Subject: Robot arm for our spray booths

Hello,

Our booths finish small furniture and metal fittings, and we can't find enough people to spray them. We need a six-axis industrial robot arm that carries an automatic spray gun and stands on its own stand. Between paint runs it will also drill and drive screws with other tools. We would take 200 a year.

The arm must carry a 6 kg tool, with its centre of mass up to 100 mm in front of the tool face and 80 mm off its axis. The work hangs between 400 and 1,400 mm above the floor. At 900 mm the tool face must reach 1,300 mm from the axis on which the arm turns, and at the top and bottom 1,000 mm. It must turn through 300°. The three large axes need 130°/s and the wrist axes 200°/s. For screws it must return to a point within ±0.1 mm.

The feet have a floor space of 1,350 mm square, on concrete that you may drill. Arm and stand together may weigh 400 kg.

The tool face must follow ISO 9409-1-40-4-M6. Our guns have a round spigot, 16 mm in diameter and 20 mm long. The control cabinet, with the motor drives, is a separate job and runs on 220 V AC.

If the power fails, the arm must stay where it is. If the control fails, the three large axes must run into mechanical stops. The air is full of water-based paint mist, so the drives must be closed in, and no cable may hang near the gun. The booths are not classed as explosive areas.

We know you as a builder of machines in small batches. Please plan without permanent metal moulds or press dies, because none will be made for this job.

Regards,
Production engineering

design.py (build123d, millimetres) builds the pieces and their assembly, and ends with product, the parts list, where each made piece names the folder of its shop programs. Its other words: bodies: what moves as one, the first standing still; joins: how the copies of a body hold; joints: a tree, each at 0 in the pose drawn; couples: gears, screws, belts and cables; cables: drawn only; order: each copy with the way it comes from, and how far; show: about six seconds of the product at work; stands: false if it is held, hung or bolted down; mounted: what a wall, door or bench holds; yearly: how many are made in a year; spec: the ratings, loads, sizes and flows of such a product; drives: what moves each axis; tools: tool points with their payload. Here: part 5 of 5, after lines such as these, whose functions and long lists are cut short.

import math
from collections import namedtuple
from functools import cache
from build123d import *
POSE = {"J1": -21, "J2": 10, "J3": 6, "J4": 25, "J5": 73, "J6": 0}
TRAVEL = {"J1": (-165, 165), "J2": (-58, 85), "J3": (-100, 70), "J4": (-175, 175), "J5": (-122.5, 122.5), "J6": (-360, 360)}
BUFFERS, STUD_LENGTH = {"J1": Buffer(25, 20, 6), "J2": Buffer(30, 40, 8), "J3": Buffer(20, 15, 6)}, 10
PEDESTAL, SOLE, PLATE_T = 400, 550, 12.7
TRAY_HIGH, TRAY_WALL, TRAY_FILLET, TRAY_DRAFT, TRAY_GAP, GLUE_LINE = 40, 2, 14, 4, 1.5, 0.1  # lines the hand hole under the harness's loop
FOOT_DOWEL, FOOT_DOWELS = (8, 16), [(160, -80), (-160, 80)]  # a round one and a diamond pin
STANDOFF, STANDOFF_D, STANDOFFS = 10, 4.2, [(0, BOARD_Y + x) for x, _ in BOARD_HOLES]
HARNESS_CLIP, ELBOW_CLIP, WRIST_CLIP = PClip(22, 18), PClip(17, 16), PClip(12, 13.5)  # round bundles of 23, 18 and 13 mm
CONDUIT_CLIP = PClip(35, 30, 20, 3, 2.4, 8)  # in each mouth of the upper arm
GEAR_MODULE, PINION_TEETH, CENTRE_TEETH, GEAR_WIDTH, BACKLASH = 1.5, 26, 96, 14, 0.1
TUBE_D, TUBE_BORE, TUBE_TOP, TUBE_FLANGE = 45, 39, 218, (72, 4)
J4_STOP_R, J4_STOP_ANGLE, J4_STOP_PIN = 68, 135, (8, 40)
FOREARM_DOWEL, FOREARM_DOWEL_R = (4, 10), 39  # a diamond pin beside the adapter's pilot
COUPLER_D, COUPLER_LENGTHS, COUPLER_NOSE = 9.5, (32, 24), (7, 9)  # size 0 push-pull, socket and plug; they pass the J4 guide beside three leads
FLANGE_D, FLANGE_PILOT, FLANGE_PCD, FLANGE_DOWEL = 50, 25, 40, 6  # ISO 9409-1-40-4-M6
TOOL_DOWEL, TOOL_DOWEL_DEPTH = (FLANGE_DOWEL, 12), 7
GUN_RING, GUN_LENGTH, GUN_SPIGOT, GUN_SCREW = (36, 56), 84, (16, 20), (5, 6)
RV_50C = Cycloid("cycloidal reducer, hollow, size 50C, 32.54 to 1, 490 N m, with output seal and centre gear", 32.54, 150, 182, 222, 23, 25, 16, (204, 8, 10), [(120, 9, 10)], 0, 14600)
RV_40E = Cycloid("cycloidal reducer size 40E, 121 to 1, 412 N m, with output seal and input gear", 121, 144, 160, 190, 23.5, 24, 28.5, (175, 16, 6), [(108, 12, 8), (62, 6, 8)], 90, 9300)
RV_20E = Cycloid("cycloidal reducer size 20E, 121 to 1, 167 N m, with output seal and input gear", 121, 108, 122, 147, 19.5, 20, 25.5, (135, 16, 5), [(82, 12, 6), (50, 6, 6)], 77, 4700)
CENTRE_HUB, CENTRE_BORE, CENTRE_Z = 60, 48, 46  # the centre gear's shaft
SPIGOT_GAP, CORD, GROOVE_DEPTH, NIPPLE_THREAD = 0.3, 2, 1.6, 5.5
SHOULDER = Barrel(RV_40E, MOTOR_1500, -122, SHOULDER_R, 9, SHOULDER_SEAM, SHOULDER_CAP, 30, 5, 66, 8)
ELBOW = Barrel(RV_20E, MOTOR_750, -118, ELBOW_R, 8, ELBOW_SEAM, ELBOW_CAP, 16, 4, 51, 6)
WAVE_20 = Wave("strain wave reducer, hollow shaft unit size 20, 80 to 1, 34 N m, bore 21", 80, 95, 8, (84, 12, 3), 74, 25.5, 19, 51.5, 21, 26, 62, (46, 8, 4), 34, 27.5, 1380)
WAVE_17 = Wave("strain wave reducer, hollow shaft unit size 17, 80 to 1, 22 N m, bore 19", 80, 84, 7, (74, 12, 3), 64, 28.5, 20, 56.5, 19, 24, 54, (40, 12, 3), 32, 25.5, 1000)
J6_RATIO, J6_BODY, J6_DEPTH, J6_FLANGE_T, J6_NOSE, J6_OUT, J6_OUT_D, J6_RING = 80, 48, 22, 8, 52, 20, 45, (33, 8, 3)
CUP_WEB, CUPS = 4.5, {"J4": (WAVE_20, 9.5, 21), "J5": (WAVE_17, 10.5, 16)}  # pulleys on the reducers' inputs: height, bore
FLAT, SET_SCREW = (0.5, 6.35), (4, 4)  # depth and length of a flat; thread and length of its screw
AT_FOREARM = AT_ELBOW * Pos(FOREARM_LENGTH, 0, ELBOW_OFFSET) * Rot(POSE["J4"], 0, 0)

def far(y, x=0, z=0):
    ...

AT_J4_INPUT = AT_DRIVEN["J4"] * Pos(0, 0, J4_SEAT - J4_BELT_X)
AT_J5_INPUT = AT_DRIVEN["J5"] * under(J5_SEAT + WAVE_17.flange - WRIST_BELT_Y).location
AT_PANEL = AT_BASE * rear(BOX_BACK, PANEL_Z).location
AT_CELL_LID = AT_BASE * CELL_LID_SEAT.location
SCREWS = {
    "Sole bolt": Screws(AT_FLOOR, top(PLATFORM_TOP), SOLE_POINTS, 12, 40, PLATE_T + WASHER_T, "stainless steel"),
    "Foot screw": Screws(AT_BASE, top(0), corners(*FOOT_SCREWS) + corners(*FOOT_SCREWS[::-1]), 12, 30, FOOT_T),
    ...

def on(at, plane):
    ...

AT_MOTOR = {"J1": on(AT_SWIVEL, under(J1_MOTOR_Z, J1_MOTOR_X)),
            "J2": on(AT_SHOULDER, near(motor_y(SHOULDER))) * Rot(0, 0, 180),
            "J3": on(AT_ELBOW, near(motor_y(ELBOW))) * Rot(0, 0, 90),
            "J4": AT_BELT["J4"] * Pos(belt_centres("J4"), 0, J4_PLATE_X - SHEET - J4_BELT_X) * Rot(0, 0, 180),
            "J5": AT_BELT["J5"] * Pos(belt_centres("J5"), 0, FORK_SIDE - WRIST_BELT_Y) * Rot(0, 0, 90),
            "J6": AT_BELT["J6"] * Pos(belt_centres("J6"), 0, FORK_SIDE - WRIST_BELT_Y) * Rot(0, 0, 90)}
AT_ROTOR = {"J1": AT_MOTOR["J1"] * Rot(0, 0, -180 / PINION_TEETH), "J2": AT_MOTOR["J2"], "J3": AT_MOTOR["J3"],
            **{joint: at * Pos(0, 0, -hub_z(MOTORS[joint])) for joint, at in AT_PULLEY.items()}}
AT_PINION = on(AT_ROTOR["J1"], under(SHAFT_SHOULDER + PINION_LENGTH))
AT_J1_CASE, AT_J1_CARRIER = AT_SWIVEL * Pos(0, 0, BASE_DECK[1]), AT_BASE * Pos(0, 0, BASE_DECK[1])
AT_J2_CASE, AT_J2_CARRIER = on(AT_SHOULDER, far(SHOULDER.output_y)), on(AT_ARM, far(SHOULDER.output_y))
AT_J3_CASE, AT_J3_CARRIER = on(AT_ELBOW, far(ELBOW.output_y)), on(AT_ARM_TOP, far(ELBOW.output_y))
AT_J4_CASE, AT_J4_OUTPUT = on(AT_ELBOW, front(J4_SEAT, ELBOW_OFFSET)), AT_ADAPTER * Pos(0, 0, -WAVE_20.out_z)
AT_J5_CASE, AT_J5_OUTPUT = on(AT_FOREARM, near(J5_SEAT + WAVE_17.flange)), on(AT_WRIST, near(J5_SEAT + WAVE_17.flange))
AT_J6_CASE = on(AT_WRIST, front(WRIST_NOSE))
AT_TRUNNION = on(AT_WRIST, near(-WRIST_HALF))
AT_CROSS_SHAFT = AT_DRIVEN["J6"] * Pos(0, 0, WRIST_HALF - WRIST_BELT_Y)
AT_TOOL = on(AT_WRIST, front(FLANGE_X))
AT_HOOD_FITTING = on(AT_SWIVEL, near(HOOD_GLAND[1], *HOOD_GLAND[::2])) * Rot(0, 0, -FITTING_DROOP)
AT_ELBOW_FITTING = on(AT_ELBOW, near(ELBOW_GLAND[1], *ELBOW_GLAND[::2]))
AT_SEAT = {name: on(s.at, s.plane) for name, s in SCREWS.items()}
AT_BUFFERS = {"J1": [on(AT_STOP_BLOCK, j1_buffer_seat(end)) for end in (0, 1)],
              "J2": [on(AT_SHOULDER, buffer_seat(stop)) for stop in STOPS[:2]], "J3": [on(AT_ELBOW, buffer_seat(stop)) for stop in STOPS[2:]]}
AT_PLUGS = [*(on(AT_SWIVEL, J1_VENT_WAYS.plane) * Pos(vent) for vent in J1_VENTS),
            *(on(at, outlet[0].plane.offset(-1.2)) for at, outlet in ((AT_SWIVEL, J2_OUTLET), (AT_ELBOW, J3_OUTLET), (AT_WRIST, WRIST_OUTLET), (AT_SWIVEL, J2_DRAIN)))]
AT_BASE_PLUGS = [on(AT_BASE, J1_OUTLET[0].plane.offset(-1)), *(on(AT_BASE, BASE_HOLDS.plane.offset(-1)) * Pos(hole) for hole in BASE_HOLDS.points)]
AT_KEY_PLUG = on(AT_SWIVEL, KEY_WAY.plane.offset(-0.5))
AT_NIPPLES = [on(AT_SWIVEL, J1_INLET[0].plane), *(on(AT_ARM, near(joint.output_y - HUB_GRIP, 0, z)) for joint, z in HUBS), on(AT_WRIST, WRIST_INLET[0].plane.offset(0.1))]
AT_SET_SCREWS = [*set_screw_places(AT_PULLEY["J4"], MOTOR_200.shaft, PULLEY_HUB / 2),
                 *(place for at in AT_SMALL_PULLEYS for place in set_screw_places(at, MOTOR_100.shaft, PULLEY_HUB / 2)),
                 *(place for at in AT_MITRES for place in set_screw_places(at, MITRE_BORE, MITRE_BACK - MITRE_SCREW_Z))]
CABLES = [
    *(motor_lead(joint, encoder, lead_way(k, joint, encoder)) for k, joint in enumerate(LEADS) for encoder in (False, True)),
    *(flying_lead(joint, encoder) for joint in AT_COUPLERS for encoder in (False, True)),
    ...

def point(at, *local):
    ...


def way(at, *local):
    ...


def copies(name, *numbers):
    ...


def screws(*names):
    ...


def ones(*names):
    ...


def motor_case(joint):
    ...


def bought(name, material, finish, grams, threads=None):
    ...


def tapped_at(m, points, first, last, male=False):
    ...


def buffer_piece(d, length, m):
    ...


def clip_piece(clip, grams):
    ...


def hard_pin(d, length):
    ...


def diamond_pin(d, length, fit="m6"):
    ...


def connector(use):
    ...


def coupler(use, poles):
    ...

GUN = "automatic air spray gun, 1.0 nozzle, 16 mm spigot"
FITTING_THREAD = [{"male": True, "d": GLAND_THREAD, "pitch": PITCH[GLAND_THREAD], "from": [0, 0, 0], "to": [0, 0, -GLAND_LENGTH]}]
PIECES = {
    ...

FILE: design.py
    "Grease nipple": bought("cone-head lubricating nipple M6 x 1, straight", "zinc steel", "zinc steel", 3.1, tapped_at(6, [(0, 0)], 0, -NIPPLE_THREAD, True)),
    **{f"{joint} buffer": buffer_piece(*size) for joint, size in BUFFERS.items()},
    "J4 stop bush": bought("polyurethane bush 8 x 18 x 30, 90 Shore A", "polyurethane rubber", "#e0782f plastic", 8),
    "J4 stop pin": hard_pin(*J4_STOP_PIN),
    "Foot dowel": {"bought": "ISO2338 {}x{}".format(*FOOT_DOWEL)},
    "Foot diamond pin": diamond_pin(*FOOT_DOWEL),
    "J2 dowel": diamond_pin(SHOULDER.pin, RV_40E.flange),
    "J3 dowel": diamond_pin(ELBOW.pin, RV_20E.flange),
    "Forearm dowel": diamond_pin(*FOREARM_DOWEL),
    "Tool dowel": diamond_pin(*TOOL_DOWEL, "p6"),
    "Sole washer": {"bought": "ISO7089 M12", "finish": "stainless steel"},
    "Sole nut": {"bought": "ISO4032 M12", "finish": "stainless steel"},
    "Standoff": {"bought": f"STANDOFF M3x{STANDOFF}"},
    "Set screw": {"bought": "ISO4026 M{}x{}".format(*SET_SCREW), "finish": "blackened steel"},
    **connector("Power"), **connector("Signal"),
    **coupler("Power", "6 poles, 250 V 2.5 A"), **coupler("Signal", "6 poles and screen"),
    "Coupler clip": {**bought(f"fourfold saddle clip for {COUPLER_D} mm, one screw", "PA6", "white plastic", 3), "flexible": True},
    "Cell": bought("lithium cell ER14505, 3.6 V 2.4 Ah, with lead and plug", "steel", "#2850a0 plastic", 19),
    "Cell clip": {**bought("double saddle clip for 14.5 mm, one screw", "PA6", "white plastic", 3), "flexible": True},
    "Harness clip": clip_piece(HARNESS_CLIP, 10.5),
    "Wrist lead clip": clip_piece(WRIST_CLIP, 7),
    "Elbow lead clip": clip_piece(ELBOW_CLIP, 9),
    "Conduit clip": clip_piece(CONDUIT_CLIP, 34),
    "Edge bush": bought(f"push-in cable bush for a {TUBE_BORE} mm bore, nylon", "PA6", "black plastic", 4),
    "Earth bar": bought("earth terminal bar, 8 ways to 6 mm2, for two M4 screws", "brass", "brass", 38),
    "Earth lug": bought("bare ring terminal 4 mm2, M5", "copper, tinned", "tin", 1.5),
    "Earth washer": bought("serrated lock washer DIN 6798 A, M5, 10 x 0.6", "spring steel", "zinc steel", 0.3),
    "Angled conduit fitting": bought("conduit fitting M32 x 1.5, long thread, 90 degree swivel bend, for 36 mm corrugated conduit", "PA6", "black plastic", 50, FITTING_THREAD),
    "Straight conduit fitting": bought("conduit fitting M32 x 1.5, long thread, straight, for 36 mm corrugated conduit", "PA6", "black plastic", 25, FITTING_THREAD),
    "Spray gun body": bought(GUN, "aluminium", "chrome", 150),
    "Gun screw": {"bought": "ISO4026 M{}x{}".format(*GUN_SCREW), "finish": "stainless steel"},
    "Spray gun ring": bought(GUN, "aluminium", "#4a4f9e paint", 25),
    "Spray gun air cap": bought(GUN, "stainless steel", "stainless steel", 95),
    **{name: {"bought": f"{s.norm} M{s.m}x{s.length}", "finish": s.finish} for name, s in SCREWS.items()},
}

COUPLERS = [[f"{use} coupler {half}-{k}" for half in ("socket", "plug")] for use in ("Power", "Signal") for k in (1, 2)]
BODIES = {
    "frame": ones("Deck", "Base"),
    "swivel": ones("Swivel", "J1 reducer case", "J1 case O-ring", "J1 motor O-ring", "Tube seal", "Centre bearing outer ring", "Clip bracket", "Hood", "Hood lid", "Angled conduit fitting")
    + ones("J2 reducer case", "J2 dowel", "J2 case O-ring", "J2 motor O-ring", "Shoulder cap", "Grease nipple", "Access plug") + copies("Grease plug", 1, 2, 3, 6) + copies("J2 buffer", 1, 2) + ["Harness clip-2"] + motor_case("J1") + motor_case("J2")
    + screws("J1 case screw", "J1 motor screw", "Bracket screw", "Swivel clip screw", "Hood screw", "Hood lid screw", "J2 case screw", "J2 motor screw", "J2 cap screw"),
    "arm": ones("Upper arm", "J2 reducer carrier", "J3 reducer carrier", "J2 output O-ring", "J3 output O-ring") + copies("Grease nipple", 2, 3) + copies("Conduit clip", 1, 2)
    + screws("J2 hub screw", "J3 hub screw", "Lower conduit clip screw", "Upper conduit clip screw"),
    "elbow": ones("Elbow housing", "J3 reducer case", "J3 dowel", "J3 case O-ring", "J3 motor O-ring", "Elbow cap", "Rear cover", "Straight conduit fitting", "J4 motor plate", "J4 belt", "J4 reducer housing")
    + ones("J4 stop pin", "J4 stop bush", "Belt lid", "Tension bar", "Elbow lead clip") + ["Grease plug-4"] + copies("J3 buffer", 1, 2) + motor_case("J3") + motor_case("J4")
    + screws("J3 case screw", "J3 motor screw", "J3 cap screw", "Rear cover screw", "Elbow clip screw", "Belt lid screw", "J4 case screw", "J4 plate screw", "J4 motor screw", "Tension bar screw", "Tension screw"),
    "forearm": ones("Forearm", "J4 reducer output", "J4 adapter", "J4 dog", "Forearm dowel", "Guide tube", "Forearm lid", "J5 belt", "J6 belt", "J5 reducer housing", "J5 cover", "J6 cover", "Wrist bearing outer ring")
    + copies("Wrist motor plate", 1, 2) + ones("Wrist lead clip", "Coupler clip") + [copy for pair in COUPLERS for copy in pair] + motor_case("J5") + motor_case("J6")
    + screws("Adapter screw", "Dog screw", "Guide screw", "Forearm screw", "Forearm clip screw", "Coupler clip screw", "Forearm lid screw")
    + screws("J5 case screw", *(f"{joint} {use} screw" for joint in ("J5", "J6") for use in ("plate", "motor", "cover"))),
    "wrist": ones("Wrist body", "J5 reducer output", "Trunnion", "Trunnion O-ring", "Cross shaft seal", "Wrist bearing inner ring", "Trunnion circlip", "J6 reducer housing", "J6 case O-ring")
    + copies("Shaft bearing outer ring", 1, 2) + ["Grease nipple-4", "Grease plug-5"] + screws("J5 output screw", "Trunnion screw", "J6 case screw"),
    "flange": ones("J6 reducer output", "Tool flange", "Tool dowel", "Gun holder", "Spray gun body", "Spray gun ring", "Spray gun air cap", "Gun screw") + screws("Flange screw", "Tool screw"),
    "J1 input": ones("J1 reducer centre gear", "Centre bearing inner ring"),
    "J1 rotor": ones("J1 motor rotor", "Key", "J1 pinion", "Pinion washer", "Pinion screw"),
    "J2 rotor": ones("J2 motor rotor", "J2 reducer input gear", "J2 gear screw") + ["Key-2"],
    "J3 rotor": ones("J3 motor rotor", "J3 reducer input gear", "J3 gear screw") + ["Key-3"],
    "J4 input": ones("J4 reducer input", "J4 pulley") + screws("J4 pulley screw"),
    "J4 rotor": ones("J4 motor rotor", "J4 motor pulley") + copies("Set screw", 1, 2),
    "J5 input": ones("J5 reducer input", "J5 pulley") + screws("J5 pulley screw"),
    "J5 rotor": ones("J5 motor rotor", "Small pulley") + copies("Set screw", 3, 4),
    "J6 input": ["J6 reducer input-1", "Mitre gear-2"] + copies("Set screw", 11, 12),
    "cross shaft": ones("Cross shaft", "Mitre gear", "Shaft circlip", "Cross shaft pulley") + copies("Shaft bearing inner ring", 1, 2) + copies("Set screw", 7, 8, 9, 10),
    "J6 rotor": ["J6 motor rotor-1", "Small pulley-2"] + copies("Set screw", 5, 6),
}


def hinge(name, parent, moves, at):
    limits = {"range": [end - POSE[name] for end in TRAVEL[name]]} if name in TRAVEL else {}
    return {"name": name, "type": "hinge", "on": parent, "moves": moves, "at": point(at), "axis": way(at), **limits}


# The ranges are the controller's. J1 to J3 touch their buffers 1 degree past them, and J4 its pin 0.4 past; these are not listed as stops
JOINTS = [hinge("J1", "frame", "swivel", AT_J1_CARRIER), hinge("J2", "swivel", "arm", AT_J2_CASE), hinge("J3", "arm", "elbow", AT_J3_CASE),
          hinge("J4", "elbow", "forearm", AT_J4_CASE), hinge("J5", "forearm", "wrist", on(AT_FOREARM, far(0))), hinge("J6", "wrist", "flange", AT_J6_CASE),
          *(hinge(name, parent, name, at) for name, parent, at in (
              ("J1 input", "swivel", AT_J1_CASE * Pos(0, 0, CENTRE_Z)), ("J1 rotor", "swivel", AT_PINION), ("J2 rotor", "swivel", AT_MOTOR["J2"]), ("J3 rotor", "elbow", AT_MOTOR["J3"]),
              ("J4 input", "elbow", AT_J4_INPUT), ("J4 rotor", "elbow", AT_MOTOR["J4"]), ("J5 input", "forearm", AT_J5_INPUT), ("J5 rotor", "forearm", AT_MOTOR["J5"]),
              ("J6 input", "wrist", AT_J6_CASE), ("cross shaft", "wrist", AT_CROSS_SHAFT), ("J6 rotor", "forearm", AT_MOTOR["J6"])))]


def reducer_couple(follows, joint, ratio, fast, slow):
    return {"follows": follows, "drive": joint, "ratio": ratio, "between": ones(f"{joint} reducer {fast}", f"{joint} reducer {slow}"), "unit": True}


COUPLES = [
    reducer_couple("J1 input", "J1", RV_50C.ratio, "centre gear", "carrier"),
    {"follows": "J1 rotor", "drive": "J1 input", "ratio": -CENTRE_TEETH / PINION_TEETH, "between": ones("J1 pinion", "J1 reducer centre gear")},
    reducer_couple("J2 rotor", "J2", -RV_40E.ratio, "input gear", "carrier"),
    reducer_couple("J3 rotor", "J3", RV_20E.ratio, "input gear", "carrier"),
    reducer_couple("J4 input", "J4", -WAVE_20.ratio, "input", "output"),
    {"follows": "J4 rotor", "drive": "J4 input", "between": ones("J4 motor pulley", "J4 pulley"), "belt": "J4 belt-1"},
    reducer_couple("J5 input", "J5", WAVE_17.ratio, "input", "output"),
    {"follows": "J5 rotor", "drive": "J5 input", "between": ones("Small pulley", "J5 pulley"), "belt": "J5 belt-1"},
    reducer_couple("J6 input", "J6", -J6_RATIO, "input", "output"),
    {"follows": "cross shaft", "drive": "J6 input", "ratio": -1, "between": copies("Mitre gear", 1, 2)},
    # The J6 motor also turns with J5, by one turn for each turn of the wrist; a couple has one drive
    {"follows": "J6 rotor", "drive": "cross shaft", "between": ["Small pulley-2", "Cross shaft pulley-1"], "belt": "J6 belt-1"},
]

PAYLOAD = 6
# Rated and peak torque in N m, the lesser of motor times ratio and the reducer's rating; speed in degrees a second
RATINGS = {"J1": (230, 690, 148), "J2": (412, 1029, 148), "J3": (167, 412, 148), "J4": (34, 74, 222), "J5": (22, 43, 222), "J6": (7.8, 23, 360)}
DRIVES = [{"joint": joint, "by": ones(f"{joint} motor stator", f"{joint} motor rotor"), "rated": rated, "peak": peak, "speed": speed, "brake": True, **({"with": "J5"} if joint == "J6" else {})}
          for joint, (rated, peak, speed) in RATINGS.items()]

# The platform and the pedestal are MIG fillet welded.
# Every screw is set with threadlocker, and those that reach the grease, and the plugs, with thread sealant; only the screws that turn are listed
# Hood, caps, covers and lids are bedded on liquid gasket, which is left out
# The cycloidal reducers and the mitre gears' room are filled with NLGI 00 reducer grease from the nipple, by weight, to nine tenths of each room:
# the air takes up its swelling. Each axis is run warm, and its uppermost plug is then opened once to let the pressure off.
# The outlets of J2 and J3 open at the rim of their rooms, and stand uppermost for it: J2's always, J3's with J2 + J3 at 105 degrees. J2's lower plug is its drain.
LOCKED = [("Pinion screw-1", "J1 motor rotor-1"), ("J2 gear screw-1", "J2 motor rotor-1"), ("J3 gear screw-1", "J3 motor rotor-1"), ("Gun screw-1", "Gun holder-1"),
          *((copy, f"{joint} reducer input-1") for joint in CUPS for copy in screws(f"{joint} pulley screw")),
          *((f"Set screw-{2 * k + n}", hub) for k, hub in enumerate(ones("J4 motor pulley") + copies("Small pulley", 1, 2) + ones("Cross shaft pulley") + copies("Mitre gear", 1, 2)) for n in (1, 2))]
JOINS = [*([*pair, "glue"] for pair in LOCKED),
         *([f"Post-{k}", other, "weld"] for k in range(1, 5) for other in ("Deck-1", f"Foot plate-{k}")),
         *([f"Rail-{k}", "Deck-1", "weld"] for k in range(1, 7)),
         *([f"Rail-{rail}", f"Post-{post}", "weld"] for rail, posts in ((1, (1, 2)), (2, (3, 4)), (5, (2, 3)), (6, (1, 4))) for post in posts),
         *([f"Rail-{cross}", f"Rail-{side}", "weld"] for cross in (3, 4) for side in (5, 6)),
         *([f"Leg-{k}", other, "weld"] for k in range(1, 5) for other in ones("Sole plate", "Top plate")),
         *([f"Standoff-{k}", "Cell lid-1", "press"] for k in (1, 2)),
         *([f"Cell-{k}", "Cell clip-1", "clamp"] for k in (1, 2)),
         *([socket_copy, "Coupler clip-1", "clamp"] for socket_copy, _ in COUPLERS),
         ["Harness tray-1", "Hand lid-1", "glue"],
         *([*ones(inner, outer), "press"] for inner, outer in (
             ("Tube seal", "Swivel"), ("Centre bearing inner ring", "J1 reducer centre gear"), ("J2 dowel", "Swivel"), ("J3 dowel", "Elbow housing"), ("J4 stop bush", "Elbow housing"), ("J4 stop pin", "J4 stop bush"),
             ("Forearm dowel", "J4 adapter"), ("Wrist bearing inner ring", "Trunnion"), ("Cross shaft seal", "Trunnion"), ("Tool dowel", "Tool flange"),
             ("Foot dowel", "Top plate"), ("Foot diamond pin", "Top plate"))),
         *([f"Edge bush-{k}", "Cable tube-1", "press"] for k in (1, 2)),
         *([f"Shaft bearing inner ring-{k}", "Cross shaft-1", "press"] for k in (1, 2)),
         ["Trunnion circlip-1", "Trunnion-1", "snap"], ["Shaft circlip-1", "Cross shaft-1", "snap"]]

UP, DOWN = [0, 0, 1], [0, 0, -1]


def put(names, side=None, travel=60):
    return {"put": names if isinstance(names, list) else [names if names[0] == "@" else f"{names}-1"], **({"from": side, "travel": travel} if side else {})}


def drive_in(name):
    s = SCREWS[name]
    return put(screws(name), way(AT_SEAT[name]), s.length + 2 * s.m)


def from_the_side(name, reach):
    """Screws that something overhangs are brought in from outside their circle."""
    s, at = SCREWS[name], AT_SEAT[name]
    return [{"put": [copy], "path": [list(Vector(way(at)) * (s.length + 2 * s.m)), list(Vector(way(at, x, y, 0)) * reach)]} for copy, (x, y) in zip(screws(name), s.points)]


def set_screws(*numbers):
    return [put([f"Set screw-{k}"], way(AT_SET_SCREWS[k - 1]), 10) for k in numbers]


def screw_in(name, spots, *numbers):
    """Buffers, plugs and nipples, each along its own axis."""
    return [put([f"{name}-{k}"], way(spots[k - 1]), 15) for k in numbers]


def fasten(copy, name):
    """A piece that is laid on its seat, and its screws."""
    return [put([copy], way(AT_SEAT[name]), 20), drive_in(name)]


def group(name, side, travel, *steps):
    return [{"group": name, "steps": list(steps)}, put(f"@{name}", side, travel)]


def back(at):
    return way(at, 0, 0, -1)

def keyed_motor(joint, *more):
    at = AT_MOTOR[joint]
    return [*group(f"{joint} motor", back(at), 200, put(motor_case(joint) + ones(f"{joint} motor rotor")), put(f"{joint} motor O-ring", way(at)),
                   put([f"Key-{joint[1]}"], way(AT_ROTOR[joint], 1, 0, 0), 20), *more), drive_in(f"{joint} motor screw")]


def barrel_drive(joint, at):
    return [put(f"{joint} dowel", back(at)),
            *group(f"{joint} reducer", back(at), 100, put(ones(*(f"{joint} reducer {part}" for part in ("case", "carrier", "input gear")))), put(f"{joint} case O-ring", way(at), 30)),
            drive_in(f"{joint} case screw"), *keyed_motor(joint), drive_in(f"{joint} gear screw"), put(f"{joint} output O-ring", back(at), 20), *screw_in(f"{joint} buffer", AT_BUFFERS[joint], 1, 2)]


def belt_motor(joint, plate_copy, pulley, numbers, side, travel):
    """The belt is slipped on while the plate is slack, and drawn taut by it, simplified
    At J4 it passes between the plate's lugs, and is led over both pulleys through the hatch."""
    at = AT_MOTOR[joint]
    bar = [put("Tension bar", way(at), 40), drive_in("Tension bar screw")] if joint == "J4" else []
    return [*group(f"{joint} motor", side, travel, put(motor_case(joint) + ones(f"{joint} motor rotor")), put([plate_copy], way(at), 40), drive_in(f"{joint} motor screw"), put([pulley], way(at), 40), *set_screws(*numbers), *bar),
            {"put": ones(f"{joint} belt"), "in_place": "wound"}, *[drive_in("Tension screw")] * bool(bar), drive_in(f"{joint} plate screw")]


def wave_unit(joint):
    return put(ones(*(f"{joint} reducer {part}" for part in ("housing", "output", "input"))))


def shaft_bearing(k, side):
    return put([f"Shaft bearing outer ring-{k}", f"Shaft bearing inner ring-{k}"], side, 80)


ORDER = [
    {"group": "platform", "steps": [put("Deck"), put(copies("Post", 1, 2, 3, 4), DOWN, 100), put(copies("Rail", 5, 6), DOWN, 180), put(copies("Rail", 1, 2, 3, 4), DOWN, 180), put(copies("Foot plate", 1, 2, 3, 4), DOWN, 30)]},
    put("@platform"),
    *group("pedestal", UP, 50, put("Sole plate"), put(copies("Leg", 1, 2, 3, 4), UP), put("Top plate", UP)),
    put(copies("Sole washer", *range(1, 9)), UP, 20), drive_in("Sole bolt"), put(copies("Sole nut", *range(1, 9)), DOWN, 30),
    put("Foot dowel", UP, 20), put("Foot diamond pin", UP, 20),
    *group("turret", UP, 50, put("Swivel"), put("Tube seal", DOWN, 80),
           *group("J1 reducer", DOWN, 70, put(ones("J1 reducer case", "J1 reducer carrier", "J1 reducer centre gear")), put("J1 case O-ring", UP), put(ones("Centre bearing outer ring", "Centre bearing inner ring"), UP)),
           drive_in("J1 case screw"), put("J1 output O-ring", DOWN, 20), put("Base", DOWN, 100), drive_in("J1 carrier screw"), *screw_in("Base plug", AT_BASE_PLUGS, *range(1, 8)),
           put("Tube O-ring", DOWN, 100), put("Cable tube", DOWN, 230), drive_in("Tube screw"), put("Edge bush", UP), put(["Edge bush-2"], DOWN, 100),
           put("Earth washer", DOWN, 100), put("Earth lug", DOWN, 100), drive_in("Earth screw")),
    *from_the_side("Foot screw", 200), put("Stop block", UP, 40), drive_in("Stop screw"), *screw_in("J1 buffer", AT_BUFFERS["J1"], 1, 2),
    *screw_in("Grease nipple", AT_NIPPLES, 1), put(copies("Grease plug", 1, 2), UP, 200), *screw_in("Grease plug", AT_PLUGS, 3, 6),
    put("Clip bracket", UP, 80), drive_in("Bracket screw"),
    *group("hood", UP, 30, put("Hood"), put("Angled conduit fitting", way(AT_HOOD_FITTING), 20)), drive_in("Hood screw"),
    *keyed_motor("J1", put("J1 pinion", DOWN), put("Pinion washer", DOWN, 10), drive_in("Pinion screw")),
    *barrel_drive("J2", AT_J2_CASE), put("Upper arm", back(AT_J2_CASE), 50), drive_in("J2 hub screw"),
    *group("elbow", way(AT_J3_CASE), 50, put("Elbow housing"), *screw_in("Grease plug", AT_PLUGS, 4), *barrel_drive("J3", AT_J3_CASE),
           *group("J4 reducer", way(AT_J4_CASE), 70, wave_unit("J4"), put("J4 pulley", back(AT_J4_CASE), 20), drive_in("J4 pulley screw")), drive_in("J4 case screw"),
           *belt_motor("J4", "J4 motor plate-1", "J4 motor pulley-1", (1, 2), back(AT_J4_CASE), 200), put("J4 stop bush", way(AT_J4_CASE), 40), put("J4 stop pin", way(AT_J4_CASE), 40),
           *group("adapter", way(AT_J4_CASE), 80, put("J4 adapter"), put("Guide tube", way(AT_J4_CASE), 90), drive_in("Guide screw"), put("Forearm dowel", way(AT_J4_CASE), 20), *fasten("J4 dog-1", "Dog screw")),
           drive_in("Adapter screw"), put("Straight conduit fitting", way(AT_ELBOW_FITTING), 20)),
    drive_in("J3 hub screw"), put(copies("Grease nipple", 2, 3), back(AT_J2_CASE), 30),
    *group("forearm", way(AT_J4_CASE), 30, put("Forearm"),
           *group("wrist body", way(AT_FOREARM, 1, 0, 0), 120, put("Wrist body"), *screw_in("Grease nipple", AT_NIPPLES, 4), *screw_in("Grease plug", AT_PLUGS, 5)),
           *group("J5 reducer", back(AT_J5_CASE), 50, wave_unit("J5"), put("J5 pulley", back(AT_J5_CASE), 20), drive_in("J5 pulley screw")), drive_in("J5 case screw"), drive_in("J5 output screw"),
           *group("trunnion", way(AT_TRUNNION), 70, put("Cross shaft"), shaft_bearing(1, way(AT_TRUNNION)),
                  *group("journal", way(AT_TRUNNION), 80, put("Trunnion"), put(ones("Wrist bearing outer ring", "Wrist bearing inner ring"), way(AT_TRUNNION)), put("Trunnion circlip", way(AT_TRUNNION)),
                         put("Cross shaft seal", way(AT_TRUNNION)), put("Trunnion O-ring", back(AT_TRUNNION), 20)),
                  shaft_bearing(2, way(AT_TRUNNION)), put("Shaft circlip", way(AT_TRUNNION), 40), put("Mitre gear", back(AT_TRUNNION), 30), *set_screws(9, 10)),
           drive_in("Trunnion screw"),
           *group("J6 reducer", way(AT_J6_CASE), 60, wave_unit("J6"), put("J6 case O-ring", back(AT_J6_CASE), 40), put(["Mitre gear-2"], back(AT_J6_CASE), 30), *set_screws(11, 12)), drive_in("J6 case screw"),
           put("Cross shaft pulley", way(AT_TRUNNION), 30), *set_screws(7, 8),
           *belt_motor("J5", "Wrist motor plate-1", "Small pulley-1", (3, 4), way(AT_MOTOR["J5"]), 120), *belt_motor("J6", "Wrist motor plate-2", "Small pulley-2", (5, 6), way(AT_MOTOR["J6"]), 120)),
    *from_the_side("Forearm screw", 80),
    *group("panel", way(AT_PANEL), 50, put("Connector plate"), *fasten("Earth bar-1", "Earth bar screw"),
           put(ones("Power socket", "Power plug"), way(AT_PANEL), 30), put(ones("Signal socket", "Signal plug"), way(AT_PANEL), 30), drive_in("Socket screw")),
    drive_in("Panel screw"), put("Harness clip", DOWN, 120), put("Base clip screw", DOWN, 120),
    put(["Harness clip-2"], UP, 160), {"put": ones("Swivel clip screw"), "path": [list(Vector(way(AT_SEAT["Swivel clip screw"])) * 20), [0, 0, 160]]}, put("Access plug", way(AT_KEY_PLUG), 20),
    put(copies("Conduit clip", 1, 2), back(AT_J2_CASE)), drive_in("Lower conduit clip screw"), drive_in("Upper conduit clip screw"), *fasten("Elbow lead clip-1", "Elbow clip screw"),
    put("Wrist lead clip", back(AT_FOREARM), 50), drive_in("Forearm clip screw"),
    *(put(pair, back(AT_FOREARM), 40) for pair in COUPLERS), put("Coupler clip", back(AT_FOREARM), 40), drive_in("Coupler clip screw"),
    *group("cells", way(AT_CELL_LID), 40, put("Cell lid"), put(copies("Standoff", 1, 2), way(AT_CELL_LID), 20), *fasten("Battery board-1", "Board screw"),
           put(copies("Cell", 1, 2), back(AT_CELL_LID), 20), *fasten("Cell clip-1", "Clip screw")), drive_in("Cell lid screw"),
    *fasten("Hood lid-1", "Hood lid screw"), *fasten("Belt lid-1", "Belt lid screw"), *fasten("Forearm lid-1", "Forearm lid screw"),
    {"group": "tray", "steps": [put("Hand lid"), put("Harness tray", UP, 20)]}, {"put": ["@tray"], "path": [[0, 0, -TRAY_HIGH - 10], [PEDESTAL, 0, 0]]}, drive_in("Hand lid screw"),
    put("Shoulder cap", way(AT_J2_CASE), 70), drive_in("J2 cap screw"), put("Elbow cap", way(AT_J3_CASE), 40), drive_in("J3 cap screw"),
    put("Rear cover", back(AT_J4_CASE), 20), drive_in("Rear cover screw"),
    put("J5 cover", back(AT_J5_CASE), 40), drive_in("J5 cover screw"), put("J6 cover", way(AT_TRUNNION), 40), drive_in("J6 cover screw"),
    put("Tool flange", way(AT_TOOL), 20), drive_in("Flange screw"), put("Tool dowel", way(AT_TOOL), 20),
    put("Gun holder", way(AT_TOOL), 20), drive_in("Tool screw"), put(ones("Spray gun body", "Spray gun ring", "Spray gun air cap"), way(AT_TOOL), 30), put("Gun screw", way(AT_TOOL, -1, 0, 0), 20),
]

product = {
    "name": "Six-axis industrial robot, 6 kg, with spray gun, on a pedestal",
    "yearly": 200,
    "pieces": PIECES,
    "bodies": BODIES,
    "joins": JOINS,
    "joints": JOINTS,
    "couples": COUPLES,
    "drives": DRIVES,
    "tools": [{"on": "Tool flange-1", "at": point(AT_TOOL), "payload_kg": PAYLOAD}],
    "cables": CABLES,
    "order": ORDER,
    "show": [{"move": {"J1": -45, "J2": 15, "J3": -25, "J4": -25, "J5": -60}, "seconds": 1.4},
             {"move": {"J1": 65, "J4": 40, "J6": 180}, "seconds": 1.5},
             {"move": {"J2": 35, "J3": -10, "J5": -100}, "seconds": 0.8},
             {"move": {"J1": -45, "J4": -70, "J6": -180}, "seconds": 1.5},
             {"move": {joint: 0 for joint in POSE}, "seconds": 1.2}],
    "stands": False,
    "mounted": copies("Foot plate", 1, 2, 3, 4),
    "spec": {"grams": 345000, "volts": 220, "mates": [["Tool flange-1", f"PCD {FLANGE_PCD}"]],
             "loads": [{"on": "Tool flange-1", "newtons": round(9.81 * PAYLOAD), "way": DOWN}, *({"joint": joint, "newton_metres": rated} for joint, (rated, _, _) in RATINGS.items())]},
}
